**Hand-over: self-driving 1:10 model race car**

I visited a university team that enters a yearly contest for autonomous model cars. They write the software and want us to build the car: one each season.

**It carries or fits**
- depth camera, 90 x 25 x 25 mm, two M3 holes 45 apart in its back
- lidar, 66 diameter, 37.5 high, four M2.5 holes on a 37 square; its beam leaves 21 to 33 above its base
- computer board, 102 x 102, holes 95 x 90.4, 12 to 19 V, 28 W; it must not restart when the car accelerates
- their drive packs, 7.4 V 5 Ah, 139 x 47 x 25, changed without tools
- tyres, 66 x 29, for 52 x 26 rims

**Targets**
- Height 300 mm at most, standing ready to drive (contest rule). Width 250 and length 380 at any steering lock. Mass up to 4.5 kg.
- 3.5 m/s. From there it stops within 1.5 m of starting to brake.
- It turns within a 1.5 m circle.
- It runs indoors on laid track with dust, 5 mm steps and a sharp 10 degree crest.
- It drives for 15 minutes on a charge.
- The car must not hide the floor from the camera beyond 400 mm ahead. Nothing may stand in the lidar's beam.
- A hand switch cuts the drive. A radio override works even when the computer hangs.
- It has head, tail and brake lamps, indicators, and signal lamps high up.

**Rough handling:** 100 N rearward on a wheel; 50 N sideways at the top of the car; people lift it by whatever stands highest, so 100 N upward there.

**Price:** 9,000 euros a car, without camera, lidar and computer.

**We have** lathes, mills, saws and a fitting bench. Our suppliers do cutting, bending, casting, moulding, plastic and metal printing, gears, springs, finishing and circuit boards.

**Design reasoning**

Sides are named as seen from ahead of the car.

## What the track asks of the car
- Stopping: 3.5² / (2 x 1.5) = 4.1 m/s². At 4.5 kg that is 18 N at the floor.
- Speed: 3.5 / (π x 0.066) = 16.9 turns a second, or 1,010 rpm at the wheel.
- One car a year at 9,000 euros pays for no mould or die. Pieces are cut, turned or printed, and repeated from corner to corner.

## Choices that set the layout

| Question | Taken | Rejected, and why |
|---|---|---|
| Which wheels drive and brake? | all four, by one motor | Rear only: with grip 0.8 and the centre of mass taken 80 mm up, it brakes at 3.1 m/s² and needs about 2 m |
| How does power reach both axles? | centre shaft and bevel gears | A belt costs less, but runs open in the dust; the gears run in closed, greased cases |
| Springs? | yes, with a lower wishbone and an upper link at each wheel | A rigid frame lifts a wheel on a 5 mm step |
| What feeds the computer? | its own 14.8 V pack | The 7.4 V pack is below its 12 V, and a converter would share the motor's 32 A dips |
| What carries the sensors? | a portal, 180 wide | A central mast would stand on the computer |

## Two floors between the wheels
The wheelbase is 257 and the track 171. On the chassis plate the drive pack lies right of the centre shaft; motor, speed controller and servo lie left. A deck at 90 mm carries the computer and boards, and the computer's pack hangs beneath it on the right. The bumper frames also carry the damper tops and the deck rails, which saves separate shock towers.

## From motor to tyre
The ratio is 64/20 x 26/10 = 8.32, so 3.5 m/s needs 8,430 rpm. The 1,900 rpm/V motor idles at 12,500 even at the 6.6 V cut-off.

At 5 mNm/A, 32 A and 3.2:1, the centre shaft gets 0.51 Nm, or 0.48 after losses. That gives 0.48 x 2.6 / 0.033 = 38 N at the tyres, against 18 needed. If one axle takes it all, the shaft's 4.2 mm square, with its thread, sees about 35 MPa.

The bevel teeth are module 1.4, coarse enough for a 1.2 mm end mill, so no gear cutter is needed. Their roots should stay below 90 MPa. The planets' flanks see some 820 MPa, but hardly turn. Both are estimates to be tested.

Each half shaft has a sliding blade joint inside and a universal joint outside, at the front on the kingpin's axis.

## Keeping bumps out of the steering
Lower arm, upper link, half shaft and track rod all span 45 out and 7 down, so they swing alike. A long rod straight across the car would steer a wheel by about a degree at full bump. Hence two bell cranks, joined by a tie rod.

Turning both front wheels at rest takes about 11 N x 0.8 x 17 mm x 2 = 0.3 Nm. The servo gives 1.5 Nm; its saver slips at 0.8, which leaves about 1.3 Nm at the knuckles. A 100 N knock makes 100 x 14.5 mm = 1.45 Nm about the kingpin, which is about where the saver yields and spares the servo's gears.

The dampers move 4.5 each way, which gives the wheel 6.2 up and 6.4 down. The springs are 1.9 N/mm, compressed by 6 mm at rest: 11.4 N.

## A portal that people will grab
Two 20 x 4 uprights carry an angle of 20 x 15 x 2. Lifting by its middle gives 100 x 160 / 4 = 4.0 Nm, or less than 50 MPa. A 50 N side knock, with no help from the corners, gives 25 x 160 = 4.0 Nm at each foot. Across the screw holes, 14 x 4² / 6 = 37 mm³ then sees 107 MPa, of some 275 for 6061-T6. The weaker place is the leg of the rail behind the foot. Across its two 3.4 mm holes, a 2 mm leg has 13.2 x 2² / 6 = 8.8 mm³ and sees 455 MPa, and 6063-T6 yields at 170. Hence the rails are 3 mm angle of 6061-T6, where 13.2 x 3² / 6 = 19.8 mm³ sees 202 MPa. The third millimetre lies below the deck and on the outside, so the portal stands no higher.

The camera sits 166 high between the uprights, the lidar on top. The signal lamps end at 280, below the beam at 283.5.

## Materials and processes for one car

| Pieces | Material | Process and what it asks |
|---|---|---|
| Chassis plate | 7075-T6, 4 mm | routed; all dowel holes reamed in one set-up |
| Gear cases and covers | 6061-T6 | milled; bearing seats bored as pairs |
| Bumper frames, saddles, braces, motor mount | 6061-T6 | milled |
| Bevel gears, outdrives, half shafts, stub axles | 42CrMo4 | turned, then milled, slotted or reamed |
| Differential cups, centre shaft | 7075-T6 | turned, then milled |
| Damper bodies | brass | turned |
| Arms, carriers, knuckles, uprights, rims, body | PA12 | sintered; pin and bearing holes reamed |
| Deck, skid plate, battery guard | 5052 | laser; the last two bent |
| Rails; top bar; portal uprights | 6061 angle; 6063 angle; 6061 bar | sawn and drilled; the rails' legs are cut to 11, and tapped for the deck's screws |
| Camera holders, lamp housings | ABS | filament printed; layers run along the holders' arms |

Bought are motor, controller, servo and saver, spur gear and motor pinion, 16 bearings, ball links, wheel hexagons, switches and plugs.

## Power and leads
Drive: XT60 plug, 30 A fuse, 50 A stop switch, speed controller, on 2.5 mm² leads. The computer's pack has an XT30 plug, which does not fit the drive's socket. The control board has its own microcontroller, fed from both supplies. It reads the radio, and brakes within 0.2 s when the computer falls silent. Camera and lidar leads come down behind the portal and enter the rear shell through slots.

## Building and servicing it
1. Build each gear box, hub and damper on the bench.
2. Dowel both gear boxes to the chassis and tighten the coupling.
3. Add arms, bumper frames, hubs, dampers and steering.
4. Add posts, rails, deck and electronics, then motor and gear hood.
5. Add the portal, packs, wheels and shells.

The motor slides between two dowels that fix the gear mesh. The spur gear comes out through the 8 mm gap between the shafts, with the deck in place. The shells hold by magnets. Case and cover are marked and stay a pair, so neither can be replaced alone.

## Check against the brief

| Target | Verdict |
|---|---|
| Height 300 | 300 at set ride height, with no margin for tolerances: the uprights must be cut shorter by their sum; to be measured on the finished car and after every spring adjustment |
| Width 250, length 380 | met, about 221 and 331 at full lock |
| Mass 4.5 kg | estimated 3.5; to be weighed |
| 3.5 m/s | met by calculation; the drive is rated for about 4 |
| Stop in 1.5 m | about 0.8 m at grip 0.8; to be tested |
| 1.5 m circle | met, 1.34 (inner wheel at 30 degrees) |
| 5 mm step | met at steady speed, 6.2 of upward travel. Full braking takes some 4.4 of it at the front, so a step then bottoms the dampers; that blow is to be worked out |
| 10 degree crest | at ride height 2 mm are left under the battery strap; it rubs once the springs give by more than that, so the strap must be let into the plate, which gains 1 mm, and a fast crossing tested |
| 15 minutes | 5 Ah / 14 A = 21 minutes, and for the computer's pack 1.8 Ah / 3 A = 36; to be tested |
| Dust | the bevel gears are cased; the spur gears' hood is open at its foot, so their wear is to be tested |
| The team's parts fit | met as drawn: holes 45 apart, 37 x 37 and 95 x 90.4, pack bay 139.8 long, rims 52 x 26 |
| Floor seen from 400 ahead | met, from about 310 |
| Lidar's beam clear | met, by 3.5 |
| Computer rides out acceleration | met, separate pack |
| Pack change without tools | met for the drive pack: plug and two straps. Changing the computer's pack takes two screws. It must be charged outside the car, in a fire-resistant bag, as a cell that catches fire in place burns under the computer |
| Switch and override | met; but the motor is the only brake, and the switch cuts the servo too, so the car then coasts unsteered. This stays open: the team must say whether it needs a separate brake |
| Lamps | two signal lamps are drawn; of the three LEDs at each corner only the holes and boards are in the model yet, so the LEDs must be added |
| Wheel knock, 100 N | some 20 MPa in the front carrier's pillars, of the nylon's 45; the arms' forks and the rear uprights are to be worked out, and all to be tested |
| Side knock, 50 N | met by calculation in the uprights and in the rails' 3 mm leg, which sees 202 MPa of some 275; the leg and the lidar's mount are to be tested |
| Lifting, 100 N | met in the top bar, under 50 MPa of 170; its joints are to be tested, and so are the lidar and its mount, which stand highest; the team must ask the lidar's maker what pull it bears |
| 9,000 euros | not costed yet, which must be done before release; served by having no tooling, one arm for all four corners, one gear case for both axles, and a portal of sawn stock |

design.py (build123d, millimetres) builds the pieces and their assembly, and ends with product, the parts list, where each made piece names the folder of its shop programs. Its other words: bodies: what moves as one, the first standing still; joins: how the copies of a body hold; joints: a tree, each at 0 in the pose drawn; stops: copies that meet at the end of a range; loops: pins that close a linkage; couples: gears, screws, belts and cables; rolls: how it runs on the floor; springs: their two ends; cables: drawn only; order: each copy with the way it comes from, and how far; show: about six seconds of the product at work; along: threaded on before the wire is fixed; bends: pressed aside as the other moves; yearly: how many are made in a year; spec: the ratings, loads, sizes and flows of such a product; drives: what moves each axis. Part 1 of 5:

FILE: design.py
"""Autonomous 1:10 model race car: four-wheel shaft drive, double wishbones, sensor portal.

The car drives toward -y, and its front axle lies at y = 0. The rear axle unit is the front one, turned round.
"""
from collections import namedtuple
from functools import cache
from math import acos, asin, atan, atan2, cos, degrees, hypot, pi, radians, sin, sqrt, tan

from build123d import *


# ---- Main sizes
WHEELBASE = 257
TRACK = 171
TYRE_D, TYRE_W, TYRE_SHOULDER = 66, 29, 4
AXLE_Z = TYRE_D / 2
SHAFT_Z = 40  # differentials, centre shaft and motor
KINGPIN_X = 71
SWING_X, SWING_Z = 45, -7  # arm, upper link, half shaft and track rod all span this: no bump steer
SWING = hypot(SWING_X, SWING_Z)

# ---- Holes
M3, M3_CLEAR, M3_SINK = 3, 3.4, 6.8
M25, M25_CLEAR = 2.5, 2.7
M2, M2_CLEAR = 2, 2.2
PILOT_29, PILOT_22 = 2.3, 1.7  # for thread-forming screws 2.9 and 2.2
INSERT_D, INSERT_L = 4, 4
CLINCH_HOLE = 4.2  # for self-clinching nuts M3
SOCKET_PLAY, SOCKET_R = 0.03, 0.7  # steel gears on their squares; the sockets' corners are milled
LEAD_IN, EDGE_BREAK = 0.3, 0.3
GRIP, NYLON_GRIP = 0.02, 0.03  # holes are reamed so much under a pin or a bearing that is pressed in
DOWEL_D, DOWEL_L, DOWEL_DEEP = 3, 8, 5.5
DOWEL_TIGHT, DOWEL_SLIP = DOWEL_D - GRIP, DOWEL_D + GRIP

# ---- Bearings: bore, outside, width, flange
HUB_BEARING = (5, 11, 4, 12.6)  # MF115, in the hubs and on the centre shaft
DIFF_BEARING = (10, 15, 4, 16.5)  # F6700
FLANGE_T, END_PLAY = 0.8, 0.1  # two flanges leave so much play to the wall or pocket between them
SEAT_PLAY = 0.01  # the split seats are H7, and are bored with case and cover dowelled and screwed together; the two stay a pair
DIFF_BEARING_SEAT, SHAFT_BEARING_SEAT = DIFF_BEARING[1] + SEAT_PLAY, HUB_BEARING[1] + SEAT_PLAY

# ---- Chassis plate
CHASSIS_Z, CHASSIS_T = 14, 4
FLOOR_Z = CHASSIS_Z + CHASSIS_T
CHASSIS_NOSE, CHASSIS_HALF, CHASSIS_R = 24, 66, 4
CHASSIS_WAIST = (30, 52, 221, 234)  # y where it starts to widen, is wide, starts to narrow, is narrow
SKID_T, SKID_BACK, SKID_BEND_Y, SKID_LIP, SKID_ANGLE = 1.52, 10, -30, 7, 35

# ---- Gear case and its cover, about the differential's centre
CASE_HALF, KEEL_Y = 15.5, 22
EAR_HALF, EAR_Y0, CASE_Y, EAR_R = 22, 18, 27, 3.5
CASE_EAR_H, COVER_EAR_H, COVER_H = 11, 13, 26
POCKET_X, POCKET_Y, POCKET_DEEP, POCKET_R = 11.5, 20, 14.5, 3.5
CROWN_SLOT_X, CROWN_SLOT_Y, CROWN_SLOT_DEEP = 3, 14, 19.2
CLAMP_SCREWS = [(x, y) for x in (-19, 19) for y in (-22.5, 22.5)]
KEEL_SCREWS = [(x, y) for x in (-7, 7) for y in (-17, 17)]
SEAM_DOWELS, KEEL_DOWELS, SEAM_CHAMFER = [(-11, -23.5), (11, 23.5)], [(0, -17), (0, 17)], 0.4
PLUG_Z, SPARE_HOLE_X, SPARE_HOLE_D, SPARE_HOLE_DEEP = 7, 16.5, 2.5, 1.8

# ---- Hinge pins and their braces
PIN_X, PIN_Z, PIN_D, PIN_BOSS = 20, 24, 3, 4
INNER_PIN_L, OUTER_PIN_L = 50, 28
POST_CLIP, PIN_CLIP, CLIP_PLAY = (5, 11, 0.7), (2.3, 6, 0.6), 0.05  # E-clips DIN 6799: groove, outside, thickness
BRACE_T, BRACE_TOP, BRACE_SCREW_X = 6, 27, 14
BRACE_NOTCH = (8.5, 21.5, 11.5)  # half width at its floor, height of the floor, half width at the top
BRACE_PIN_HOLE, BRACE_PIN_DEEP = 3.1, 3.2

# ---- Saddle and bumper frame
SADDLE_Z = SHAFT_Z + COVER_H
SADDLE_H, SADDLE_HALF, SADDLE_BACK = 12, 24, 9.5
SADDLE_SCREW_X, SADDLE_SCREW_Y, SADDLE_TAP = 11.75, 4.25, 4.75
SADDLE_LEG_X, SADDLE_RELIEF = 16, 1.7
LINK_X, LINK_Z = PIN_X, 59.3
BUMPER_FRONT, BUMPER_BACK, WING_FRONT = -9, -1, -7.5
BUMPER_HALF, BUMPER_FOOT, BUMPER_KNEE_Z = 59, 22, 76
FRAME_HALF, FRAME_Z, FRAME_TOP = 90, 87, 98
BUMPER_HOLE_D, BUMPER_HOLE_Z, BUMPER_HOLE_X = 9.5, 86.5, (-46, -31, -16, 16, 31, 46)
BUMPER_SCREW_X, BUMPER_SCREW_Z = (-17, -6.5, 6.5, 17), 74.5
BUMPER_CHAMFER = WING_FRONT - BUMPER_FRONT  # on the centre plate's sides and slopes
BUMPER_CORNER = 1.7  # the cutter's radius under the wings
PLATE_W, PLATE_H, PLATE_T, PLATE_Z = 63, 17, 1, 87

# ---- Differential, about its centre; the crown gear lies toward +x
# The straight bevel gears are milled from 42CrMo4 of 30 HRC, and the pinions hardened to 48; a 1.2 mm end mill fits each gap from toe to heel.
# With the whole peak torque on one axle, no tooth root bears more than 90 MPa; the flanks bear 620 at the pinion, and 820 at the planets, which hardly turn.
BEVEL_M, BEVEL_PRESSURE, BEVEL_PLAY = 1.4, 20, 0.08
CROWN_TEETH, BEVEL_PINION_TEETH, CROWN_FACE = 26, 10, 4
SIDE_TEETH, PLANET_TEETH, SIDE_FACE = 10, 7, 2.6
Bevel = namedtuple("Bevel", "teeth mate face shift tip foot phase")  # shift, tip and the flank's foot in modules; the first gap lies phase pitches from +x
CROWN = Bevel(CROWN_TEETH, BEVEL_PINION_TEETH, CROWN_FACE, shift=-0.2, tip=0.65, foot=1, phase=0)
BEVEL_PINION = Bevel(BEVEL_PINION_TEETH, CROWN_TEETH, CROWN_FACE, shift=0.2, tip=1, foot=0.45, phase=0.5)
SIDE = Bevel(SIDE_TEETH, PLANET_TEETH, SIDE_FACE, shift=-0.1, tip=0.6, foot=0.7, phase=0)
PLANET = Bevel(PLANET_TEETH, SIDE_TEETH, SIDE_FACE, shift=0.1, tip=0.9, foot=0.4, phase=0.5)
CROWN_DISH, SIDE_DISH, PLANET_DISH = 6.4, 3.8, 5  # the flat faces inside the teeth
SIDE_BACK, SIDE_SOCKET, SIDE_HUB_D, SIDE_HUB_END, PLANET_BACK = 7, 5, 8, 8.6, 8
SHIM_T, SIDE_SHIM, PLANET_SHIM, GEAR_FLOAT = 0.2, (8, 14), (3, 6), 0.05  # thrust shims DIN 988: bore, outside
DIFF_R, DIFF_BORE, DIFF_HALF, DIFF_HUB_END = 12.8, 16, 10.3, 15
DIFF_ROOM, DIFF_INSIDE = PLANET_BACK + SHIM_T + GEAR_FLOAT, SIDE_BACK + SHIM_T + GEAR_FLOAT
PLANET_POCKET, PLANET_POCKET_R = 6.5, 2.6
DIFF_SEAT = POCKET_X - FLANGE_T - END_PLAY / 2
MESH_SHIM, MESH_SHIM_T = (10, 12), 0.1  # one behind each bearing; moved to the other side, it sets the crown gear's mesh
DIFF_SHOULDER = DIFF_SEAT - MESH_SHIM_T
DIFF_SCREWS, DIFF_TAP, DIFF_COUNTERBORE = [(10.4 * cos(radians(a)), 10.4 * sin(radians(a))) for a in (65, 115, 245, 295)], 9, (4.2, 2)
HUB_ROOM, DIFF_SEAL, DIFF_CORD = (SIDE_HUB_D + 0.2, SIDE_HUB_END + 0.1), (7.7, 10), 1  # diameter and end; the O-ring is squeezed by 15%
CROSS_PIN_L = 24
PINION_BACK, PINION_SOCKET, PINION_HEAD, PINION_BOSS = POCKET_Y - FLANGE_T, 15.7, 14.6, (6.8, 0.3)
PINION_SHOULDER = CASE_Y + FLANGE_T + END_PLAY

# ---- Half shafts and hubs
# The inner end is a ball with a cross pin and a blade, which slides in the outdrive's slots; the outer end is a universal joint.
JOINT_X, PLUNGE = KINGPIN_X - SWING_X, 1.5  # each way; a degree of camber takes 0.28
BONE_BALL, BONE_TIP, BONE_NECK, BONE_CONE = 6.5, 2.6, 2.1, 3.5
BLADE_T, BLADE_LEG, BLADE_SLOT, BONE_BORE = 3.5, 2.2, 3.6, 6.6
CUP_D, CUP_BORE, CUP_RIM, CUP_FLOOR, CUP_BACK = 12, 8.3, 2.2, 4.2, 5.5
SLOT_FLOOR, SLOT_RIM = JOINT_X - CUP_D / 2 - PLUNGE, JOINT_X + 2 * PLUNGE
JOINT_BALL, JOINT_TIP, JOINT_SLOT, JOINT_SLOT_FLOOR = 8, 3.4, 2.4, 3.2  # it bends by 38 degrees; full lock at full droop takes 35
HALF_SHAFT_D, HALF_SHAFT_CONE = 4, 4.6
BARREL_HOLE, BARREL_D, BARREL_L, BARREL_BORE = 4, 3.95, 7, 2.03
DRIVE_PIN_D = 2
DRIVE_PIN_HOLE, HEX_PIN_HOLE = DRIVE_PIN_D - GRIP, DRIVE_PIN_D + 0.02
OUTDRIVE_D, OUTDRIVE_SQUARE, OUTDRIVE_NECK = 6, 4.5, 8
OUTDRIVE_BORE = OUTDRIVE_D + 0.03
# The square's corners and shoulders pass clear through the seated O-ring, whose bore is 5.7; a cone, its edges rounded by tumbling, then opens the ring.
OUTDRIVE_TIP_D, SEAL_LEAD_ANGLE = 5.5, 18
SQUARE_END = SIDE_HUB_END - (OUTDRIVE_D - OUTDRIVE_TIP_D) / 2 / tan(radians(SEAL_LEAD_ANGLE))
SIDE_MOUTH = (OUTDRIVE_D + 0.1, 0.9)  # the side gear's room for that cone: diameter, depth
END_TAP = 7  # M2.5 in the ends of outdrives, centre shaft and spur shaft
HUB_IN, HUB_OUT = 6, 15  # outer faces of the wheel bearings, from the kingpin
BARREL_IN, BARREL_OUT = HUB_IN + FLANGE_T + END_PLAY, HUB_OUT - FLANGE_T  # the faced seats of their flanges
HEX_AF, HEX_BOSS_D, HEX_BOSS, HEX_T, HEX_BORE, HEX_SLOT, HEX_PIN_X = 12, 6.5, 0.4, 5, 5.1, 2.1, 16.8  # 12 mm wheel hexagon
WEB_IN = HUB_OUT + HEX_BOSS + HEX_T
WEB_OUT, STUB_END, STUB_THREAD, STUB_RELIEF_D, STUB_RELIEF = 23, 29, 4, 3.1, 1.5
WHEEL_WASHER = (4.3, 9, 0.8)  # bore, outside, thickness
RIM_D, RIM_W, RIM_WALL, SPOKES = 52, 26, 1.5, 6  # 1:10 touring rim, over its flanges
BEAD_D, BEAD_W, RIM_FLANGE, RIM_FLANGE_FOOT, RIB_D, RIB_W = 48, 2.5, 2, 3.7, 51, 1.2  # each bead is glued into a channel between flange and rib
RIM_MIDDLE, RIM_MOUTH = TRACK / 2 - KINGPIN_X, (2.8, 3.2)  # the inner mouth flares, to clear the arm at full lock
CASING = 2  # the tyre's tread and walls

# ---- Arms, hub carriers and knuckles
ARM_T, ARM_HALF, ARM_LUG, ARM_DAMPER, FORK_ROOT, FORK_OUT = 2 * PIN_BOSS, 21.8, 8, 36, 39.2, 12
HINGE_HOLE = PIN_D + 0.03  # reamed
CARRIER_HALF, CARRIER_FACE, CARRIER_NOSE, CARRIER_ARM, CARRIER_BOSS = 7.5, -6.5, 4.3, 3, 3.5
# Above the arm's fork, a pillar of 9 x 6 stands on each side of the window. A knock of 100 N on the wheel gives 20 MPa there, of the nylon's 45.
CARRIER_BACK, CARRIER_WIDE, CARRIER_TIP, CARRIER_ROOT, CARRIER_KNEE = -15.5, 9.5, 4.5, 2, -7
CARRIER_HEEL, CARRIER_LUG_X = (-10.7, -10.5), -8.5  # the heel clears the arm at full droop
CARRIER_NOTCH = (5, 2.8, 8)  # for the steering arm at full lock: long, deep, high
CARRIER_WINDOW = (-3.5, 3.5, -5.5, 8.5, 3.4)  # passes the half shaft's ball and blade
KNUCKLE_H, KNUCKLE_D, KNUCKLE_ROOM, KINGPIN_BOSS = 12, 17, 13, 8
OUTER_PIN = (PIN_X + SWING_X - KINGPIN_X, PIN_Z + SWING_Z - AXLE_Z)  # x and z from the wheel's axis at the kingpin
OUTER_LINK = (LINK_X + SWING_X - KINGPIN_X, LINK_Z + SWING_Z - AXLE_Z)
LUG_T = 6
BUSH_D, BUSH_L, BUSH_FLANGE_D, BUSH_FLANGE = 4.5, 3.4, 6, 0.5  # kingpin bush
BALL_D, BALL_W, END_D, END_L, END_THREAD = 6, 7, 8.4, 15, 9.5  # M3 ball link
LINK_ROD_L, TIE_ROD_L, JAM_NUT_T = 30, 35, 1.5  # each rod reaches two diameters into its ball ends, or more

# ---- Dampers; lengths run down from the upper eye. Springs of 1.9 N/mm, and silicone oil of 350 cSt for 0.6 of critical damping
# The body rolls by 4.4 degrees a g, and keeps travel in hand to 0.9 g.
DAMPER_X, DAMPER_Y, DAMPER_Z = 36.5, -18, 76.5
DAMPER_FOOT = (PIN_X + SWING_X * ARM_DAMPER / SWING, PIN_Z + SWING_Z * ARM_DAMPER / SWING)
DAMPER_L = hypot(DAMPER_FOOT[0] - DAMPER_X, DAMPER_FOOT[1] - DAMPER_Z)
STROKE = 4.5  # each way
EYE_D, EYE_T, EYE_HOLE = 8, 4, 4.5
CAP_D, CAP_TOP, CAP_FLOOR, CAP_THREAD_END, CAP_END = 17, 4.5, 6, 7.5, 14
DAMPER_THREAD, BODY_TOP, BODY_THREAD_END, BODY_D, BODY_STEP, BODY_END = 14, 9, 28, 12.6, 30, 36.3
NOSE_THREAD, NOSE_RELIEF_D, NOSE_RELIEF, SEAL_CAP_FLOOR, SEAL_CAP_END = 9, 7.7, 2, 38.8, 40
DAMPER_BORE, BORE_END, ROD_HOLE, SEAL_D, SEAL_TOP, SEAL_L = 10.5, 27.5, 3.2, 5.5, 29.5, 3.4
GUIDE_TOP, BLADDER_RIM = SEAL_TOP + SEAL_L, 3.7  # the O-rings are squeezed by 17%, the bladder's rim by 19%
GUIDE_L, ROD_D, PISTON_D, PISTON_T, PISTON_PORT, PISTON_PORT_R = SEAL_CAP_FLOOR - GUIDE_TOP, 3, 10.4, 3, 1.2, 3.4
COLLAR_D, COLLAR_TOP, COLLAR_END = 18, 23, 26.5
SPRING_D, SPRING_WIRE, SPRING_COILS, SPRING_FREE, SPRING_END = 17, 1.3, 4, 26, 46.5
SEAT_D, SEAT_T, SEAT_HUB_D = 17, 1.5, 14.2
CORD, BUMP_RECESS = 1.5, (6.6, 0.9)  # of the O-rings; a third one stands proud of the spring seat, as bump rubber
ROD_TOP, ROD_IN_END, ROD_THREADS = BORE_END - STROKE - PISTON_T, 7, (3.5, 9)  # the piston locks on its thread's run-out
ROD_L = round(DAMPER_L - END_L + ROD_IN_END - ROD_TOP)

# ---- Spur stage and motor
SPUR_M, SPUR_TEETH, PINION_TEETH, SPUR_PLAY = 0.6, 64, 20, 0.08
MOTOR_X = -SPUR_M * (SPUR_TEETH + PINION_TEETH) / 2
MOTOR_D, MOTOR_L, MOTOR_SHAFT, MOTOR_PILOT, MOTOR_HOLES = 36, 53, 3.175, 13, 25  # size 540
MOUNT_Y, MOUNT_T, MOUNT_HALF, MOUNT_SCREW_X = 207, 6, 19, 13
GEAR_HUB_Y, GEAR_Y, GEAR_W, PINION_HUB_D = 213.5, 218, 6, 10
SPUR_BORE, SPUR_FLANGE_D, SPUR_SCREWS = 10, 21, [(8, 0), (0, 8), (-8, 0), (0, -8)]
CENTRE_D, CENTRE_SQUARE, SHAFT_FLAT = 6, 4.2, 2.5
# With hood and motor off and the coupling slid forward, the spur gear lifts over the mount's dowel and comes out through the gap between the shafts.
GAP_Y, GAP, COUPLING_D, COUPLING_GRIP, COUPLING_BORE = 205, GEAR_W + 2, 11, 7, CENTRE_D + 0.02
HOOD_FRONT, HOOD_BACK, HOOD_WALL, HOOD_R, HOOD_LEFT, HOOD_SKIRT, HOOD_FOOT = 211, 228, 1.5, 22.3, -35, -4.5, 7
HOOD_SLOT = COUPLING_D + 0.4  # the hood lifts off over the coupling, and no finger passes beside the motor mount
HOOD_SCREWS = [(26.5, y) for y in (215, 224)]
GUARD_AT = (HOOD_LEFT + 1, 221.4)  # a block like the battery stops shuts the opening under the hood's short skirt

# ---- Steering
KNUCKLE_BALL, KNUCKLE_BEND, KNUCKLE_ARM_T = (-6, 31), (-4.5, 21), 6
KNUCKLE_WEB = (13, 10)  # the corner of the web that ties the steering arm to the whole barrel
CRANK_SPLAY, CRANK_OUT, CRANK_TIE, CRANK_IN = 6, 20, 20, 20  # full lock: 30 degrees inside, 25.5 outside
CRANK_X, CRANK_Y = KINGPIN_X + KNUCKLE_BALL[0] - SWING_X + CRANK_SPLAY, 53
CRANK_Z, CRANK_TIE_Z, CRANK_TOP, CRANK_D, CRANK_ARM_T = 34, 52, 66, 10.5, 7  # the tie arms swing over the battery
BALL_PAD, BALL_PAD_D = 2, (6.8, 5.5)  # under each track rod's inner ball: the rod dips by 17 degrees at full droop, and clears the arm at any lock
POST_D, POST_FOOT_D, POST_TAP = 6, 8, 8
CRANK_BORE = POST_D + 0.03
HORN, HORN_T, SERVO_SWING = 18, 4, 45
SERVO_X, SERVO_Y, SERVO_Z = -CRANK_X - CRANK_IN + HORN, 99, FLOOR_Z + 1  # its output
SERVO_L, SERVO_W, SERVO_H, SERVO_TAB_Z, SERVO_TAB_T, SERVO_HOLES, SERVO_OFFSET = 40.7, 20, 38, 27, 2.5, (10, 48), 10  # standard servo
SERVO_OUTLET = (7, 4, 3, 7.5)  # the lead's sleeve in the end face: wide, proud, from, to
SERVO_POST_W, SERVO_POST_T, SERVO_POST_H, SERVO_FOOT_PITCH = 22, 6, SERVO_Z + SERVO_TAB_Z - FLOOR_Z, 15
SERVO_ARCH = (8, 12, 3.5)  # for the sleeve: wide, high, radius
SERVO_POSTS = [(SERVO_X, SERVO_Y + SERVO_OFFSET + side * SERVO_HOLES[1] / 2) for side in (-1, 1)]

# ---- Drive battery and deck posts
PACK, PACK_AT = (47, 139, 25), (35.5, 140.5)  # 2S hard case, at the racing rules' greatest size
STOP_W, STOP_T, STOP_H, STOP_X, STOP_CHAMFER = 16, 8, 16, 43, 2
PACK_PLAY, STOP_SET = 0.8, 1.5  # the front stop slides so far each way in its slots
FENCE, FENCE_PITCH = (6, 44, 12), 32  # keeps the pack off the centre shaft
STRAP_W, STRAP_T, STRAP_Y, STRAP_SLOT = 16, 1, (105, 177), 3.4
DECK_POSTS = [(x, y) for x in (-60, 60) for y in (60, 216)]
RAIL_T, RAIL_W, RAIL_SCREW_Z = 3, 11, 94  # a side knock on the portal bends the upright leg
DECK_Z, DECK_T = FRAME_Z + RAIL_T, 1.9
DECK_TOP = DECK_Z + DECK_T
DECK_HALF, DECK_GAP = FRAME_HALF - 0.4, 0.4
DECK_SCREWS = [(x, y) for x in (-85.5, 85.5) for y in (30, 112, 176, 230)]
DECK_WINDOWS, WINDOW_R = [(-40, 40, 67, 147), (-28, 28, 18, 44), (-64, -4, 192, 210)], 5  # for air and lightness
GROMMET, GROMMETS_AT, GROMMET_LIP = (46, 14), [(-43, 170), (29, 170)], 1.5  # the windows for cables
LEAD_D = 3.6  # 2.5 mm2 under silicone
LINK_PLUG, LINK_AT, LEAD_TIE_Y = (16.4, 8.2, 14), (18, 144), 152  # EC3 pair in the speed controller's leads, tied under the deck
LEAD_X, LEAD_Z = (LINK_AT[0] - 3.8, LINK_AT[0] + 3.8), DECK_Z - LINK_PLUG[1] / 2

# ---- Portal
PORTAL_Y, PORTAL_TOP = 144, 260
UPRIGHT_W, UPRIGHT_T, UPRIGHT_FOOT_PITCH, HOLDER_PITCH = 20, 4, 12, 8
BAR_W, BAR_H, BAR_T = 20, 15, 2
BAR_FRONT, UPRIGHT_X = PORTAL_Y - UPRIGHT_W / 2 - BAR_T, FRAME_HALF - UPRIGHT_T
CORNER_BLOCK, BAR_SCREW_Z, CORNER_SCREW_Z = 12, 254, 249.5
BAR_SCREW_X = UPRIGHT_X - CORNER_BLOCK / 2
UPRIGHT_TIE_Z, BAR_TIE_X, SPARE_SCREW_X = 205, 36, (-70, -33)  # two screws fill spare fixing holes in the bar
BEACON_X, BEACON_Y, BEACON_D, BEACON_H, BEACON_SPIGOT, BEACON_BORE = 50, 142, 11, 20, (8, 3), (5.1, 9)
CAMERA, CAMERA_Y, CAMERA_Z, CAMERA_HOLES = (90, 25, 25), 139, 166, 45  # depth camera: two M3 holes behind, 1/4-20 below
CAMERA_EYES = [(-35.5, 0, 8), (-13.5, 0, 13), (1.5, -3, 3), (16, 0, 8), (34, 0, 7)]  # x, z, diameter
HOLDER_H, HOLDER_T, HOLDER_FOOT, HOLDER_END, GUSSET_H, GUSSET_W, GUSSET_T = 15, 9, 4, 15, 28, 10, 2.8
LIDAR_Y, LIDAR_D, LIDAR_H, LIDAR_PITCH, LIDAR_LEAD = 138, 66, 37.5, 37, (11, 24)
PLATFORM_D, PLATFORM_T, NOSE_HALF, NOSE_DEEP, NOSE_H, STAY_X, STAY_T, STAY_DROP = 63, 2.5, 14, 13, 12, 19, 1.52, 9.5
NOSE_SCREW_X, NOSE_BOSS = 10.5, (5.5, 8)

# ---- Body: the lettered corners of its facets on the +x side
SHELL_Z, SHELL_WALL, SHELL_SEAM = 101, 1.5, 0.3
SHELL_HALF = 92
SHELL_RIM = {"a": (0, -16), "b": (29, -14), "c": (41, -11), "d": (SHELL_HALF, -8), "e": (SHELL_HALF, PORTAL_Y + 6), "f": (SHELL_HALF, 265), "g": (40, 269),
             "h": (0, 271)}
SHELL_CORNERS = {"T": (0, -9, 114), "V": (30, -5, 108), "B": (33, -4.5, 116.5), "E": (44, -8.5, 112), "F": (85, -4, 116), "M": (0, 40, 130),
                 "K": (52, 42, 128.5), "S": (72, 36, 124),
                 "H": (0, 70, 136), "G": (46, 70, 135), "L": (85, 150, 119), "U": (72, 150, 128), "N": (46, 215, 135), "O": (0, 215, 136), "P": (72, 235, 125),
                 "Q": (40, 256, 124),
                 "R": (0, 256, 124), "W": (85, 261, 116), "Y": (44, 265, 114)}
SHELL_FACETS = ("abT TbV bcV VcE VEB TVB cdF cFE TKM TBK BSK BES EFS MKG MGH KSG SUG SFL SLU Fde FeL HGNO GUN UPN ULP LWP Lef LfW ONQ OQR NPQ PWQ QWY "
                "WfY fgY ghR gRQ gQY")
BONNET = [(0, -8), (50, 43), (50, 128)]
BONNET_T, BONNET_LAP = 1.4, 10
BONNET_SCREWS, BONNET_SEAT, BONNET_BOSS = [(x, y) for x in (-43, 43) for y in (92, 122)], 136.3, (6, 129, 134.5)
VENT, BONNET_VENTS, REAR_VENTS = (60, 3.5), range(79, 115, 7), range(166, 210, 7)
CABLE_SLOTS = [(-83, -75, PORTAL_Y - 5, 162), (68, 76, PORTAL_Y - 5, 185)]  # for the camera's and the lidar's cable
MAGNET_D, MAGNET_T, MAGNET_BOSS, MAGNET_CUP = 6, 3, 8.6, 1.5  # each boss cups a screw's head so deep
LAMP_FACE = [(40, FRAME_TOP), (81.5, FRAME_TOP), (80, 112), (45.5, 107)]
LAMP_FRONT, LAMP_BACK, LAMP_HOLE, LAMP_X, LAMP_Z = -11, -4.5, 4.2, (59, 67.3, 75.6), 104
LAMP_RECESS = (5.6, 1)  # for the solder joints
LAMP_FOOT, LAMP_SCREWS, LAMP_FOOT_T = (44, 78, 12, 99.5), [(50, 6), (72, 6)], 2.6

# ---- Electrics
BOARD_T, SPACER_H, BOARD_HOLE = 1.6, 5, 3.2
BOARD_Z = DECK_TOP + SPACER_H
BOARD_TOP = BOARD_Z + BOARD_T
LAMP_BOARD, LAMP_BOARD_X, LAMP_BOARD_SCREW, LAMP_PLUG_X = (32, 8), 63.5, 51.5, 63.1
POWER_BOARD, POWER_AT = (80, 40), (0, 29.5)
POWER_PLUGS = {"battery": (27, -3), "switch": (20, 13), "computer": (0, 13), "control": (-28, 3)}
CONTROL_BOARD, CONTROL_AT = (84, 46), (-34, 205)
CONTROL_ROWS = (["supply", "servo", "speed controller", "left beacon", "front left lamp", "front right lamp"],
                ["rear left lamp", "inertial sensor", "hall sensors", "right beacon", "receiver", "rear right lamp"])
CONTROL_PLUGS = {name: (-28.75 + 11.5 * k, y) for row, y in zip(CONTROL_ROWS, (-18, 18)) for k, name in enumerate(row)}
COMPUTER, COMPUTER_AT, COMPUTER_HOLES, PORT_Z = 102, (0, 107), (95, 90.4), BOARD_TOP + 5
ESC, ESC_AT = (22, 38, 24), (-55, 131)
LOGIC_PACK, LOGIC_PACK_AT, LOGIC_PACK_TOP = (34, 106, 26), (72, 125), 79
HANGER_T, HANGER_END, HANGER_X, HANGER_SCREW_X, HANGER_STRAP_Y = 3, 8, (55, 81.5), (61, 75), 28
HANGER_INSIDE, HANGER_LEAD_SLOT = LOGIC_PACK[1] / 2 + 0.2, (83.5, 66)  # half its length inside; x and z from which the front wall is open for the leads
# The soft pack lies behind an aluminium angle, flush with the side rail. Knocks go into the hanger's end walls and roof, and not into the cells.
PACK_GUARD_T, PACK_GUARD_Z, PACK_GUARD_SCREW_Z = 1.9, 51.5, 60  # its floor's upper face
PACK_GUARD_X, PACK_GUARD_TOP = FRAME_HALF + RAIL_T - PACK_GUARD_T, LOGIC_PACK_TOP + HANGER_T  # its wall's inner face
PACK_GUARD_HALF, PACK_GUARD_R = HANGER_INSIDE + HANGER_END, 3
CRADLE_X, CRADLE_Y, CRADLE_Z, CRADLE_T, CRADLE_LIP = 77, 44.5, 57, 3, 11  # keeps the pack's leads up and behind the tyre
# The two rails have plugs that don't fit each other. Sizes: wide, thick, screws' pitch, poles' pitch, depth of the tongue, length of the grip
XT60, XT30 = (16, 8.4, 25, 7.2, 7, 12), (10.2, 5.2, 19, 5, 5.5, 8)
SOCKETS = {"drive": ((65, 203), XT60), "logic": ((68, 48), XT30)}  # panel sockets, with a finger's room at both faces
SWITCH_AT, SWITCH_PLATE, SWITCH_Z, SWITCH_POST_X, STOP_SWITCH_X, POWER_SWITCH_X = (0, 241), (76, 20), DECK_TOP + 25, 33, 12, -15
SWITCH_WINDOW = (-25, 25, -12, 11)
FUSE_AT, RECEIVER_AT, GYRO_AT = (62, 237), (36, 221), (-56, 237)


# ======================================================================== features
CUT = Mode.SUBTRACT
X, Y, Z = (1, 0, 0), (0, 1, 0), (0, 0, 1)
DOWN = (0, 0, -1)


def block(x0, x1, y0, y1, z0, z1, mode=Mode.ADD):
    with Locations(((x0 + x1) / 2, (y0 + y1) / 2, (z0 + z1) / 2)):
        Box(abs(x1 - x0), abs(y1 - y0), abs(z1 - z0), mode=mode)


def boss(start, way, d, length, mode=Mode.ADD):
    with Locations(Plane(start, z_dir=way).location):
        Cylinder(d / 2, length, align=(Align.CENTER, Align.CENTER, Align.MIN), mode=mode)


def hole(start, way, d, depth):
    boss(start, way, d, depth, CUT)


def through(centre, way, d, length=80):
    hole(Vector(centre) - Vector(way) * length / 2, way, d, length)


def lead_in(mouth, way, d):
    """Chamfers the mouth of a bore that runs along way."""
    with Locations(Plane(mouth, z_dir=way).location):
        Cone(d / 2 + LEAD_IN, d / 2 - LEAD_IN, 2 * LEAD_IN, align=(Align.CENTER, Align.CENTER, Align.MIN), mode=CUT)


def outline(corners):
    """A closed outline; a corner (u, v, r) is rounded."""
    with BuildSketch(mode=Mode.PRIVATE) as sketch:
        area = sum(a[0] * b[1] - b[0] * a[1] for a, b in zip(corners, [*corners[1:], corners[0]]))
        Polygon(*[c[:2] for c in (corners if area > 0 else corners[::-1])], align=None)
        for c in corners:
            if len(c) > 2 and c[2]:
                fillet(sketch.vertices().sort_by_distance((c[0], c[1], 0))[0], c[2])
    return sketch.sketch


def both_sides(half):
    """The corners of the +x side, and their mirror images."""
    return [*half, *[(-c[0], *c[1:]) for c in reversed(half) if c[0]]]


def oblong(u0, u1, v0, v1, r=0):
    return outline([(u0, v0, r), (u1, v0, r), (u1, v1, r), (u0, v1, r)])


def lever(a, ra, b, rb):
    """Two circles and their common tangents."""
    way, spread = atan2(b[1] - a[1], b[0] - a[0]), acos((ra - rb) / hypot(b[0] - a[0], b[1] - a[1]))
    rim = lambda c, r, t: (c[0] + r * cos(way + t), c[1] + r * sin(way + t))
    with BuildSketch(mode=Mode.PRIVATE) as sketch:
        with BuildLine():
            ThreePointArc(rim(a, ra, spread), rim(a, ra, pi), rim(a, ra, -spread))
            Line(rim(a, ra, -spread), rim(b, rb, -spread))
            ThreePointArc(rim(b, rb, -spread), rim(b, rb, 0), rim(b, rb, spread))
            Line(rim(b, rb, spread), rim(a, ra, spread))
        make_face()
    return sketch.sketch


def along_z(sketch, z0, z1, mode=Mode.ADD):
    extrude(Plane.XY.offset(z0) * sketch, z1 - z0, dir=Z, mode=mode)


def along_y(sketch, y0, y1, mode=Mode.ADD):
    """The sketch lies in x and z."""
    extrude(Plane.XZ.offset(-y0) * sketch, y1 - y0, dir=Y, mode=mode)


def along_x(sketch, x0, x1, mode=Mode.ADD):
    """The sketch lies in y and z."""
    extrude(Plane.YZ.offset(x0) * sketch, x1 - x0, dir=X, mode=mode)


def turned(profile, mode=Mode.ADD):
    """Revolves corners (radius, z) about z."""
    revolve(Plane.XZ * outline(profile), Axis.Z, mode=mode)


def groove(d, z0, z1):
    turned([(d / 2, z0), (2 * d, z0), (2 * d, z1), (d / 2, z1)], CUT)


def hexagon(across_flats):
    return outline([(across_flats / sqrt(3) * cos(k * pi / 3), across_flats / sqrt(3) * sin(k * pi / 3)) for k in range(6)])


def flatted(d, across_flats):
    """A round with two flats, which face +x and -x."""
    with BuildSketch(mode=Mode.PRIVATE) as sketch:
        Circle(d / 2)
        Rectangle(across_flats, 2 * d, mode=Mode.INTERSECT)
    return sketch.sketch


def gear_socket(across_flats):
    """Takes a shaft's square."""
    half = (across_flats + SOCKET_PLAY) / 2
    return oblong(-half, half, -half, half, SOCKET_R)


def involute(angle):
    return tan(angle) - angle


def tooth_gap(pitch_r, module, pressure, top, depth, play):
    """The space between two involute teeth, on +x of the gear's centre."""
    base = pitch_r * cos(radians(pressure))
    half = lambda r: (pi * module / 2 + play) / (2 * pitch_r) - involute(radians(pressure)) + involute(acos(min(base / r, 1)))
    flank = lambda r, side: (r * cos(half(r)), side * r * sin(half(r)))
    root, tip = pitch_r - depth, pitch_r + top
    foot = max(root, base)
    with BuildSketch(mode=Mode.PRIVATE) as sketch:
        with BuildLine():
            for side in (-1, 1):
                ThreePointArc(flank(foot, side), flank(pitch_r, side), flank(tip, side))
                if foot > root:
                    Line(flank(root, side), flank(foot, side))
            Line(flank(root, -1), flank(root, 1))
            Polyline(flank(tip, -1), (tip + module, 0), flank(tip, 1))
        make_face()
    return sketch.sketch.face()


def spur_teeth(teeth, z0, z1):
    gap = tooth_gap(SPUR_M * teeth / 2, SPUR_M, 20, 1.1 * SPUR_M, 1.25 * SPUR_M, SPUR_PLAY)
    gaps = [Pos(0, 0, z0) * Rot(0, 0, 360 * k / teeth) * gap for k in range(teeth)]
    extrude(Sketch(gaps), z1 - z0, dir=Z, mode=CUT)


def bevel_point(gear, high, toe=False):
    """Radius and z from the apex of a point at the heel or the toe, so many modules above the pitch cone."""
    cone, slant = atan2(gear.teeth, gear.mate), BEVEL_M * hypot(gear.teeth, gear.mate) / 2
    k = 1 - toe * gear.face / slant
    return k * (slant * sin(cone) + high * BEVEL_M * cos(cone)), k * (slant * cos(cone) - high * BEVEL_M * sin(cone))


def bevel_toe(gear, dish):
    """The blank's dish and face cone, as corners from the dish outward."""
    r, z = bevel_point(gear, gear.tip, toe=True)
    return [(r - (dish - z) * gear.mate / gear.teeth, dish), (r, z), bevel_point(gear, gear.tip)]


def bevel_heel(gear, back):
    """The blank's back cone, as corners from the tips to its back."""
    r, z = bevel_point(gear, gear.tip)
    return [(r, z), (r - (back - z) * gear.mate / gear.teeth, back)]


def bevel_flank(gear, z):
    """One side of the gap on +x, in the plane z: a spherical involute, and a round root."""
    cone, pressure = atan2(gear.teeth, gear.mate), radians(BEVEL_PRESSURE)
    base = asin(sin(cone) * cos(pressure))
    rolled = lambda polar: acos(min(cos(polar) / cos(base), 1))
    unwound = lambda polar: rolled(polar) / sin(base) - atan(tan(rolled(polar)) / sin(base))
    half = lambda polar: (pi / 2 - 2 * gear.shift * tan(pressure) + BEVEL_PLAY / BEVEL_M) / gear.teeth + unwound(polar) - unwound(cone)
    polars = [atan2(*bevel_point(gear, gear.tip + 0.1 - (gear.tip + 0.1 + gear.foot) * k / 7)) for k in range(8)]
    with BuildLine(mode=Mode.PRIVATE) as side:
        flank = Spline([(z * tan(p) * cos(half(p)), z * tan(p) * sin(half(p))) for p in polars])
        foot, way = flank @ 1, flank % 1
        TangentArc(foot, (foot.X - foot.Y * (1 + way.Y) / -way.X, 0), tangent=way)
    return side.wire()


def bevel_teeth(gear):
    """Cuts straight bevel teeth: each gap tapers toward the apex."""
    with BuildPart(mode=Mode.PRIVATE) as gap:
        for z in (bevel_point(gear, gear.tip + 1, toe=True)[1], bevel_point(gear, -3)[1]):
            with BuildSketch(Plane.XY.offset(z)):
                with BuildLine():
                    side = bevel_flank(gear, z)
                    tip = side.vertices().sort_by(Axis.Y)[-1]
                    add([side, side.mirror(Plane.XZ)])
                    Polyline((tip.X, tip.Y), (tip.X + tip.Y, 0), (tip.X, -tip.Y))
                make_face()
        loft(ruled=True)
    add([Rot(0, 0, 360 * (k + gear.phase) / gear.teeth) * gap.part for k in range(gear.teeth)], mode=CUT)


# ======================================================================== chassis and gear cases
def on_both_axles(points):
    return [*points, *[(-x, WHEELBASE - y) for x, y in points]]


BRACE_SCREWS = [(x, side * (KEEL_Y + BRACE_T / 2)) for x in (-BRACE_SCREW_X, BRACE_SCREW_X) for side in (-1, 1)]
SKID_SCREWS = [(x, y) for x, y in BRACE_SCREWS + KEEL_SCREWS if y < 0]
CRANK_POSTS = [(-CRANK_X, CRANK_Y), (CRANK_X, CRANK_Y)]
MOUNT_SCREWS = [(MOTOR_X + side * MOUNT_SCREW_X, MOUNT_Y + MOUNT_T / 2) for side in (-1, 1)]
# The mount slides in between two dowels, which fix the centre distance.
MOUNT_DOWELS = [(MOTOR_X + side * (MOUNT_HALF + DOWEL_SLIP / 2), MOUNT_Y + MOUNT_T / 2) for side in (-1, 1)]
CHASSIS_DOWELS = on_both_axles(KEEL_DOWELS) + MOUNT_DOWELS
PACK_STOPS = [(STOP_X, PACK_AT[1] + side * (PACK[1] + STOP_T + PACK_PLAY) / 2) for side in (-1, 1)]
STOP_SLOTS, STOP_SCREWS = [[(x + side * STOP_W / 4, y) for side in (-1, 1)] for x, y in PACK_STOPS]
FENCE_AT = (PACK_AT[0] - (PACK[0] + FENCE[0]) / 2, sum(STRAP_Y) / 2)
FENCE_SCREWS = [(FENCE_AT[0], FENCE_AT[1] + side * FENCE_PITCH / 2) for side in (-1, 1)]
GUARD_SCREWS = [(GUARD_AT[0], GUARD_AT[1] + side * STOP_W / 4) for side in (-1, 1)]
SERVO_SCREWS, SERVO_POST_SCREWS = [[(x + side * pitch / 2, y) for x, y in SERVO_POSTS for side in (-1, 1)] for pitch in (SERVO_HOLES[0], SERVO_FOOT_PITCH)]
SUNK_SCREWS = ([p for p in on_both_axles(BRACE_SCREWS + KEEL_SCREWS) if p not in SKID_SCREWS] + CRANK_POSTS + DECK_POSTS + STOP_SCREWS + FENCE_SCREWS
               + SERVO_POST_SCREWS + HOOD_SCREWS)
STRAP_SLOTS = [(PACK_AT[0] + side * (PACK[0] + STRAP_T) / 2, y) for side in (-1, 1) for y in STRAP_Y]
CHASSIS_END = KEEL_Y + BRACE_T + 2
CHASSIS_OUTLINE = both_sides([(CHASSIS_NOSE, SKID_BEND_Y, 2),
                              *[(x, y, CHASSIS_R) for x, y in zip((CHASSIS_NOSE, CHASSIS_HALF, CHASSIS_HALF, CHASSIS_NOSE), CHASSIS_WAIST)],
                              (CHASSIS_NOSE, WHEELBASE + CHASSIS_END, 2)])


@cache
def make_chassis_plate():
    """Its underside lies at z = 0."""
    with BuildPart() as plate:
        along_z(outline(CHASSIS_OUTLINE), 0, CHASSIS_T)
        with BuildSketch():
            with Locations(*STRAP_SLOTS):
                SlotOverall(STRAP_W + STRAP_SLOT + 1, STRAP_SLOT, rotation=90)
        extrude(amount=CHASSIS_T, mode=CUT)
        chamfer(plate.edges().filter_by(Plane.XY), EDGE_BREAK)
        with Locations(*[Plane((x, y, 0), z_dir=DOWN).location for x, y in SUNK_SCREWS]):
            CounterSinkHole(M3_CLEAR / 2, M3_SINK / 2, counter_sink_angle=90)
        with Locations(*SKID_SCREWS, *MOUNT_SCREWS, *GUARD_SCREWS):
            Hole(M3_CLEAR / 2)
        with Locations(*CHASSIS_DOWELS):
            Hole(DOWEL_TIGHT / 2)
        with BuildSketch():
            with Locations(*STOP_SLOTS):
                SlotCenterToCenter(2 * STOP_SET, M3_CLEAR, rotation=90)
        extrude(amount=CHASSIS_T, mode=CUT)
    return plate.part


@cache
def make_skid_plate():
    """Its underside lies at z = 0; the lip turns up ahead of the chassis."""
    a, r, y = radians(SKID_ANGLE), SKID_T, SKID_BEND_Y
    arc = lambda radius, t: (y - radius * sin(t), 2 * r - radius * cos(t))
    tip = lambda radius: (arc(radius, a)[0] - SKID_LIP * cos(a), arc(radius, a)[1] + SKID_LIP * sin(a))
    with BuildPart() as skid:
        with BuildSketch(Plane.YZ):
            with BuildLine():
                Polyline(arc(r, 0), (SKID_BACK, r), (SKID_BACK, 0), arc(2 * r, 0))
                Polyline(arc(r, a), tip(r), tip(2 * r), arc(2 * r, a))
                for radius in (r, 2 * r):
                    ThreePointArc(arc(radius, 0), arc(radius, a / 2), arc(radius, a))
            make_face()
        extrude(amount=CHASSIS_NOSE, both=True)
        for x, y_screw in SKID_SCREWS:
            hole((x, y_screw, 0), Z, M3_CLEAR, SKID_T)
    return skid.part


def case_plan(end):
    """The waisted plan of a gear case, with an ear at each corner."""
    return outline(both_sides([(EAR_HALF, -end), (EAR_HALF, -EAR_Y0), (CASE_HALF, -EAR_Y0, EAR_R), (CASE_HALF, EAR_Y0, EAR_R), (EAR_HALF, EAR_Y0),
                               (EAR_HALF, end)]))


def case_pocket(grown=0):
    return oblong(-POCKET_X - grown, POCKET_X + grown, -POCKET_Y - grown, POCKET_Y + grown, POCKET_R + grown)


def case_room(way, dowel_hole):
    """The pocket, the crown gear's slot, the bearing seats and the dowels' holes, above (1) or below (-1) the seam. Chamfers lead the flanges in."""
    c = SEAM_CHAMFER
    along_z(case_pocket(), *sorted((0, way * POCKET_DEEP)), mode=CUT)
    extrude(Plane((0, 0, 0), X, (0, 0, way)) * case_pocket(c), c, taper=45, mode=CUT)
    along_x(outline([(CASE_Y - c, 0), (CASE_Y, 0), (CASE_Y, way * c)]), -EAR_HALF, EAR_HALF, CUT)
    along_z(oblong(CROWN_SLOT_X, POCKET_X, -CROWN_SLOT_Y, CROWN_SLOT_Y, POCKET_R), *sorted((0, way * CROWN_SLOT_DEEP)), mode=CUT)
    through((0, 0, 0), X, DIFF_BEARING_SEAT)
    hole((0, POCKET_Y - 1, 0), Y, SHAFT_BEARING_SEAT, CASE_Y)
    for point in SEAM_DOWELS:
        hole((*point, 0), (0, 0, way), dowel_hole, DOWEL_DEEP)
        lead_in((*point, 0), (0, 0, way), dowel_hole)


@cache
def make_gear_case():
    bottom = FLOOR_Z - SHAFT_Z
    with BuildPart() as case:
        along_z(case_plan(CASE_Y), -CASE_EAR_H, 0)
        block(-CASE_HALF, CASE_HALF, -KEEL_Y, KEEL_Y, bottom, -CASE_EAR_H)
        case_room(-1, DOWEL_TIGHT)
        with Locations(*CLAMP_SCREWS, *KEEL_SCREWS):
            Hole(M3 / 2)
        for point in KEEL_DOWELS:
            hole((*point, bottom), Z, DOWEL_SLIP, -bottom)
            lead_in((*point, bottom), Z, DOWEL_SLIP)
    return case.part


@cache
def make_case_cover():
    with BuildPart() as cover:
        along_z(case_plan(CASE_Y), 0, COVER_EAR_H)
        block(-CASE_HALF, CASE_HALF, -CASE_Y, CASE_Y, COVER_EAR_H, COVER_H)
        case_room(1, DOWEL_SLIP)
        with Locations(*CLAMP_SCREWS):
            Hole(M3_CLEAR / 2)
        hole((0, -CASE_Y, PLUG_Z), Y, M3, CASE_Y - POCKET_Y + 1)  # grease plug
        for side in (-1, 1):
            hole((side * SPARE_HOLE_X, -CASE_Y, PLUG_Z), Y, SPARE_HOLE_D, SPARE_HOLE_DEEP)
            hole((side * SADDLE_SCREW_X, SADDLE_SCREW_Y, COVER_H), DOWN, M3, SADDLE_TAP)
            hole((side * SADDLE_SCREW_X, SADDLE_SCREW_Y, COVER_H), DOWN, M25, SADDLE_TAP + 0.75)
    return cover.part


@cache
def make_pin_brace():
    """Heights are the car's; the face with the pin holes lies at y = 0, the rest toward +y."""
    floor_x, floor_z, top_x = BRACE_NOTCH
    with BuildPart() as brace:
        ear = PIN_X + PIN_BOSS
        along_y(outline(both_sides([(ear, FLOOR_Z), (ear, PIN_Z + PIN_BOSS, 3.9), (PIN_X - 2, PIN_Z + PIN_BOSS, 2), (PIN_X - 3.7, BRACE_TOP, 3.3),
                                    (top_x, BRACE_TOP), (floor_x, floor_z, 3.3)])), 0, BRACE_T)
        for side in (-1, 1):
            hole((side * PIN_X, 0, PIN_Z), Y, BRACE_PIN_HOLE, BRACE_PIN_DEEP)
            through((side * BRACE_SCREW_X, BRACE_T / 2, PIN_Z), Z, M3)
    return brace.part


@cache
def make_saddle():
    """Straddles the case cover, carries the bumper frame and the upper links; z = 0 lies on the cover."""
    link_z = LINK_Z - SADDLE_Z
    with BuildPart() as saddle:
        along_y(outline(both_sides([(SADDLE_LEG_X, 0), (SADDLE_LEG_X, link_z - 4, 2), (SADDLE_HALF, link_z - 4, 3), (SADDLE_HALF, SADDLE_H, 3)])), BUMPER_BACK,
                SADDLE_BACK)
        block(-SADDLE_HALF, SADDLE_HALF, BUMPER_BACK, BALL_W / 2, link_z - 4, 0, CUT)
        for side in (-1, 1):
            through((side * (SADDLE_LEG_X - SADDLE_RELIEF), 0, 0), Y, 2 * SADDLE_RELIEF)
            through((side * LINK_X, 0, link_z), Y, M3)
            through((side * SADDLE_SCREW_X, SADDLE_SCREW_Y, 0), Z, M3_CLEAR)
        for x in BUMPER_SCREW_X:
            through((x, 0, BUMPER_SCREW_Z - SADDLE_Z), Y, M3)
    return saddle.part


WING_SCREW_Y = (WING_FRONT + BUMPER_BACK) / 2
BUMPER_EDGE = [(BUMPER_FOOT, SADDLE_Z), (BUMPER_HALF, BUMPER_KNEE_Z), (BUMPER_HALF, FRAME_TOP)]


@cache
def make_bumper_frame():
    """Bumper, shock tower and cross member in one; its sizes are the front axle's."""
    with BuildPart() as frame:
        along_y(outline(both_sides(BUMPER_EDGE)), BUMPER_FRONT, BUMPER_BACK)
        chamfer([edge for edge in frame.edges().group_by(Axis.Y)[0] if abs(edge.center().X) > BUMPER_FOOT], BUMPER_CHAMFER)
        along_y(outline(both_sides([*BUMPER_EDGE[:2], (BUMPER_HALF, FRAME_Z, BUMPER_CORNER), (FRAME_HALF, FRAME_Z), (FRAME_HALF, FRAME_TOP)])), WING_FRONT,
                BUMPER_BACK)
        for side in (-1, 1):
            through((side * DAMPER_X, 0, DAMPER_Z), Y, M3)
            hole((side * FRAME_HALF, WING_SCREW_Y, RAIL_SCREW_Z), (-side, 0, 0), M3, POST_TAP)
        for x in BUMPER_HOLE_X:
            through((x, 0, BUMPER_HOLE_Z), Y, BUMPER_HOLE_D)
        for x in BUMPER_SCREW_X:
            through((x, 0, BUMPER_SCREW_Z), Y, M3_CLEAR)
    return frame.part

@cache
def make_number_plate():
    with BuildPart() as plate:
        along_z(oblong(-PLATE_W / 2, PLATE_W / 2, -PLATE_H / 2, PLATE_H / 2, 1), 0, PLATE_T)
    return plate.part


# ======================================================================== differential and centre shaft
DIFF_JOURNAL = [(DIFF_BEARING[0] / 2 + dr, z) for dr, z in ((0.7, DIFF_SHOULDER), (0, DIFF_SHOULDER), (0, DIFF_HUB_END - LEAD_IN), (-LEAD_IN, DIFF_HUB_END))]


DIFF_CUP = [(DIFF_R, DIFF_INSIDE), (DIFF_R, 1 - DIFF_HALF), (DIFF_R - 1, -DIFF_HALF), (DIFF_JOURNAL[0][0], -DIFF_HALF), *[(r, -z) for r, z in DIFF_JOURNAL]]


def diff_bores(way):
    """The room for a side gear's hub, the O-ring's seat and the outdrive's bearing."""
    for d, end in (HUB_ROOM, DIFF_SEAL, (OUTDRIVE_BORE, DIFF_HUB_END)):
        hole((0, 0, 0), (0, 0, way), d, end)


def planet_pocket():
    return oblong(-DIFF_ROOM, DIFF_ROOM, -PLANET_POCKET, PLANET_POCKET, PLANET_POCKET_R)


# The gears' blanks: the side toward the apex, and the back
CROWN_REGISTER = [(DIFF_R + GRIP, DIFF_INSIDE), (DIFF_R + GRIP, CROWN_DISH)]
CROWN_FRONT, CROWN_REAR = bevel_toe(CROWN, CROWN_DISH), [*bevel_heel(CROWN, DIFF_HALF), (DIFF_JOURNAL[0][0], DIFF_HALF), *DIFF_JOURNAL]
SIDE_FRONT, SIDE_REAR = bevel_toe(SIDE, SIDE_DISH), [*bevel_heel(SIDE, SIDE_BACK), (SIDE_HUB_D / 2, SIDE_BACK), (SIDE_HUB_D / 2, SIDE_HUB_END)]
PLANET_FRONT, PLANET_REAR = bevel_toe(PLANET, PLANET_DISH), bevel_heel(PLANET, PLANET_BACK)
PINION_TIP = bevel_point(BEVEL_PINION, BEVEL_PINION.tip)
PINION_FRONT = [(PINION_TIP[0] * PINION_HEAD / PINION_TIP[1], PINION_HEAD), PINION_TIP]
PINION_REAR = [*bevel_heel(BEVEL_PINION, PINION_BACK - PINION_BOSS[1]), (PINION_BOSS[0] / 2, PINION_BACK - PINION_BOSS[1]), (PINION_BOSS[0] / 2, PINION_BACK)]


def bevel_blank(front, rear):
    turned([(0, front[0][1]), *front, *rear[1:], (0, rear[-1][1])])


@cache
def make_crown_gear():
    """The differential's lid, with the journal for one bearing. Its axis is z; the planets lie on x."""
    with BuildPart() as crown:
        bevel_blank([*CROWN_REGISTER, *CROWN_FRONT], CROWN_REAR)
        bevel_teeth(CROWN)
        diff_bores(1)
        with Locations(*[(x, y, DIFF_HALF) for x, y in DIFF_SCREWS]):
            CounterBoreHole(M2_CLEAR / 2, DIFF_COUNTERBORE[0] / 2, DIFF_COUNTERBORE[1], DIFF_HALF - DIFF_INSIDE)
    return crown.part


@cache
def make_diff_cup():
    with BuildPart() as cup:
        turned([(0, DIFF_INSIDE), (DIFF_R - LEAD_IN, DIFF_INSIDE), (DIFF_R, DIFF_INSIDE - LEAD_IN), *DIFF_CUP[1:], (0, -DIFF_HUB_END)])
        hole((0, 0, -DIFF_INSIDE), Z, DIFF_BORE, 2 * DIFF_INSIDE)
        along_z(planet_pocket(), -DIFF_INSIDE, DIFF_INSIDE, CUT)
        diff_bores(-1)
        through((0, 0, 0), X, PIN_D - GRIP)
        for x, y in DIFF_SCREWS:
            hole((x, y, DIFF_INSIDE), DOWN, M2, DIFF_TAP)
    return cup.part


@cache
def make_side_gear():
    with BuildPart() as gear:
        bevel_blank(SIDE_FRONT, SIDE_REAR)
        bevel_teeth(SIDE)
        along_z(gear_socket(OUTDRIVE_SQUARE), SIDE_SOCKET, SIDE_HUB_END, CUT)
        hole((0, 0, SIDE_HUB_END), DOWN, *SIDE_MOUTH)
        through((0, 0, 0), Z, M25_CLEAR)
    return gear.part


@cache
def make_planet_gear():
    with BuildPart() as gear:
        bevel_blank(PLANET_FRONT, PLANET_REAR)
        bevel_teeth(PLANET)
        through((0, 0, 0), Z, HINGE_HOLE)
    return gear.part


@cache
def make_bevel_pinion():
    with BuildPart() as gear:
        bevel_blank(PINION_FRONT, PINION_REAR)
        bevel_teeth(BEVEL_PINION)
        along_z(gear_socket(CENTRE_SQUARE), PINION_SOCKET, PINION_BACK, CUT)
        through((0, 0, 0), Z, M25_CLEAR)
    return gear.part


def flats(across, z0, z1):
    for side in (-1, 1):
        block(side * across / 2, side * 10, -10, 10, z0, z1, CUT)


def square(across, z0, z1):
    flats(across, z0, z1)
    for side in (-1, 1):
        block(-10, 10, side * across / 2, side * 10, z0, z1, CUT)


def end_thread(z, way, size=M25, depth=END_TAP):
    hole((0, 0, z), (0, 0, way), size, depth)


def pinion_end():
    """The square and the thread that hold a bevel pinion."""
    square(CENTRE_SQUARE, PINION_SOCKET, PINION_BACK)
    end_thread(PINION_SOCKET, 1)


def coupling_flat(end):
    block(SHAFT_FLAT, CENTRE_D, -CENTRE_D, CENTRE_D, end - COUPLING_GRIP, end, CUT)


def coupling_end(end):
    return [(CENTRE_D / 2, end - LEAD_IN), (CENTRE_D / 2 - LEAD_IN, end)]


PINION_JOURNAL = [(HUB_BEARING[0] / 2 - LEAD_IN, PINION_SOCKET), (HUB_BEARING[0] / 2, PINION_SOCKET + LEAD_IN), (HUB_BEARING[0] / 2, PINION_SHOULDER),
                  (CENTRE_D / 2, PINION_SHOULDER)]
CENTRE_END, SPUR_END = GAP_Y - GAP / 2, WHEELBASE - GAP_Y - GAP / 2
SPUR_SEAT, SPUR_FLANGE_BACK = WHEELBASE - GEAR_Y - GEAR_W, PINION_SHOULDER + 0.7
SPUR_PILOT = SPUR_BORE / 2 - 0.01
SPUR_SHAFT_REAR = [*PINION_JOURNAL, (CENTRE_D / 2, SPUR_FLANGE_BACK), (SPUR_FLANGE_D / 2, SPUR_FLANGE_BACK), (SPUR_FLANGE_D / 2, SPUR_SEAT)]
SPUR_SHAFT_FRONT = [(SPUR_PILOT, SPUR_SEAT), (SPUR_PILOT, SPUR_SEAT + GEAR_W - LEAD_IN), (SPUR_PILOT - LEAD_IN, SPUR_SEAT + GEAR_W),
                    (CENTRE_D / 2, SPUR_SEAT + GEAR_W), *coupling_end(SPUR_END)]


@cache
def make_centre_shaft():
    """z = 0 at the front differential's centre."""
    with BuildPart() as shaft:
        turned([(0, PINION_SOCKET), *PINION_JOURNAL, *coupling_end(CENTRE_END), (0, CENTRE_END)])
        pinion_end()
        coupling_flat(CENTRE_END)
    return shaft.part


@cache
def make_spur_shaft():
    """Carries the rear bevel pinion and the spur gear; z = 0 at the rear differential's centre."""
    with BuildPart() as shaft:
        turned([(0, PINION_SOCKET), *SPUR_SHAFT_REAR, *SPUR_SHAFT_FRONT, (0, SPUR_END)])
        pinion_end()
        coupling_flat(SPUR_END)
        with Locations(*SPUR_SCREWS):
            Hole(M3 / 2)
    return shaft.part


COUPLING_END, COUPLING_SCREW = GAP / 2 + COUPLING_GRIP, (GAP + COUPLING_GRIP) / 2


@cache
def make_shaft_coupling():
    """About its middle; a set screw bears on each shaft's flat."""
    with BuildPart() as coupling:
        boss((0, 0, -COUPLING_END), Z, COUPLING_D, 2 * COUPLING_END)
        Hole(COUPLING_BORE / 2)
        for side in (-1, 1):
            lead_in((0, 0, side * COUPLING_END), (0, 0, -side), COUPLING_BORE)
            hole((0, 0, side * COUPLING_SCREW), X, M3, COUPLING_D)
    return coupling.part


GEAR_HUB = GEAR_Y - GEAR_HUB_Y


@cache
def make_spur_gear():
    with BuildPart() as gear:
        boss((0, 0, 0), Z, SPUR_M * (SPUR_TEETH + 2), GEAR_W)
        spur_teeth(SPUR_TEETH, 0, GEAR_W)
        Hole(SPUR_BORE / 2)
        with Locations(*SPUR_SCREWS):
            Hole(M3_CLEAR / 2)
    return gear.part


@cache
def make_motor_pinion():
    with BuildPart() as gear:
        boss((0, 0, 0), Z, PINION_HUB_D, GEAR_HUB)
        boss((0, 0, GEAR_HUB), Z, SPUR_M * (PINION_TEETH + 2), GEAR_W)
        spur_teeth(PINION_TEETH, GEAR_HUB, GEAR_HUB + GEAR_W)
        through((0, 0, 0), Z, MOTOR_SHAFT + 0.02)
        hole((0, 0, GEAR_HUB / 2), X, M3, PINION_HUB_D)
    return gear.part


MOUNT_COUNTERBORE, MOUNT_RECESS = 6.5, 3
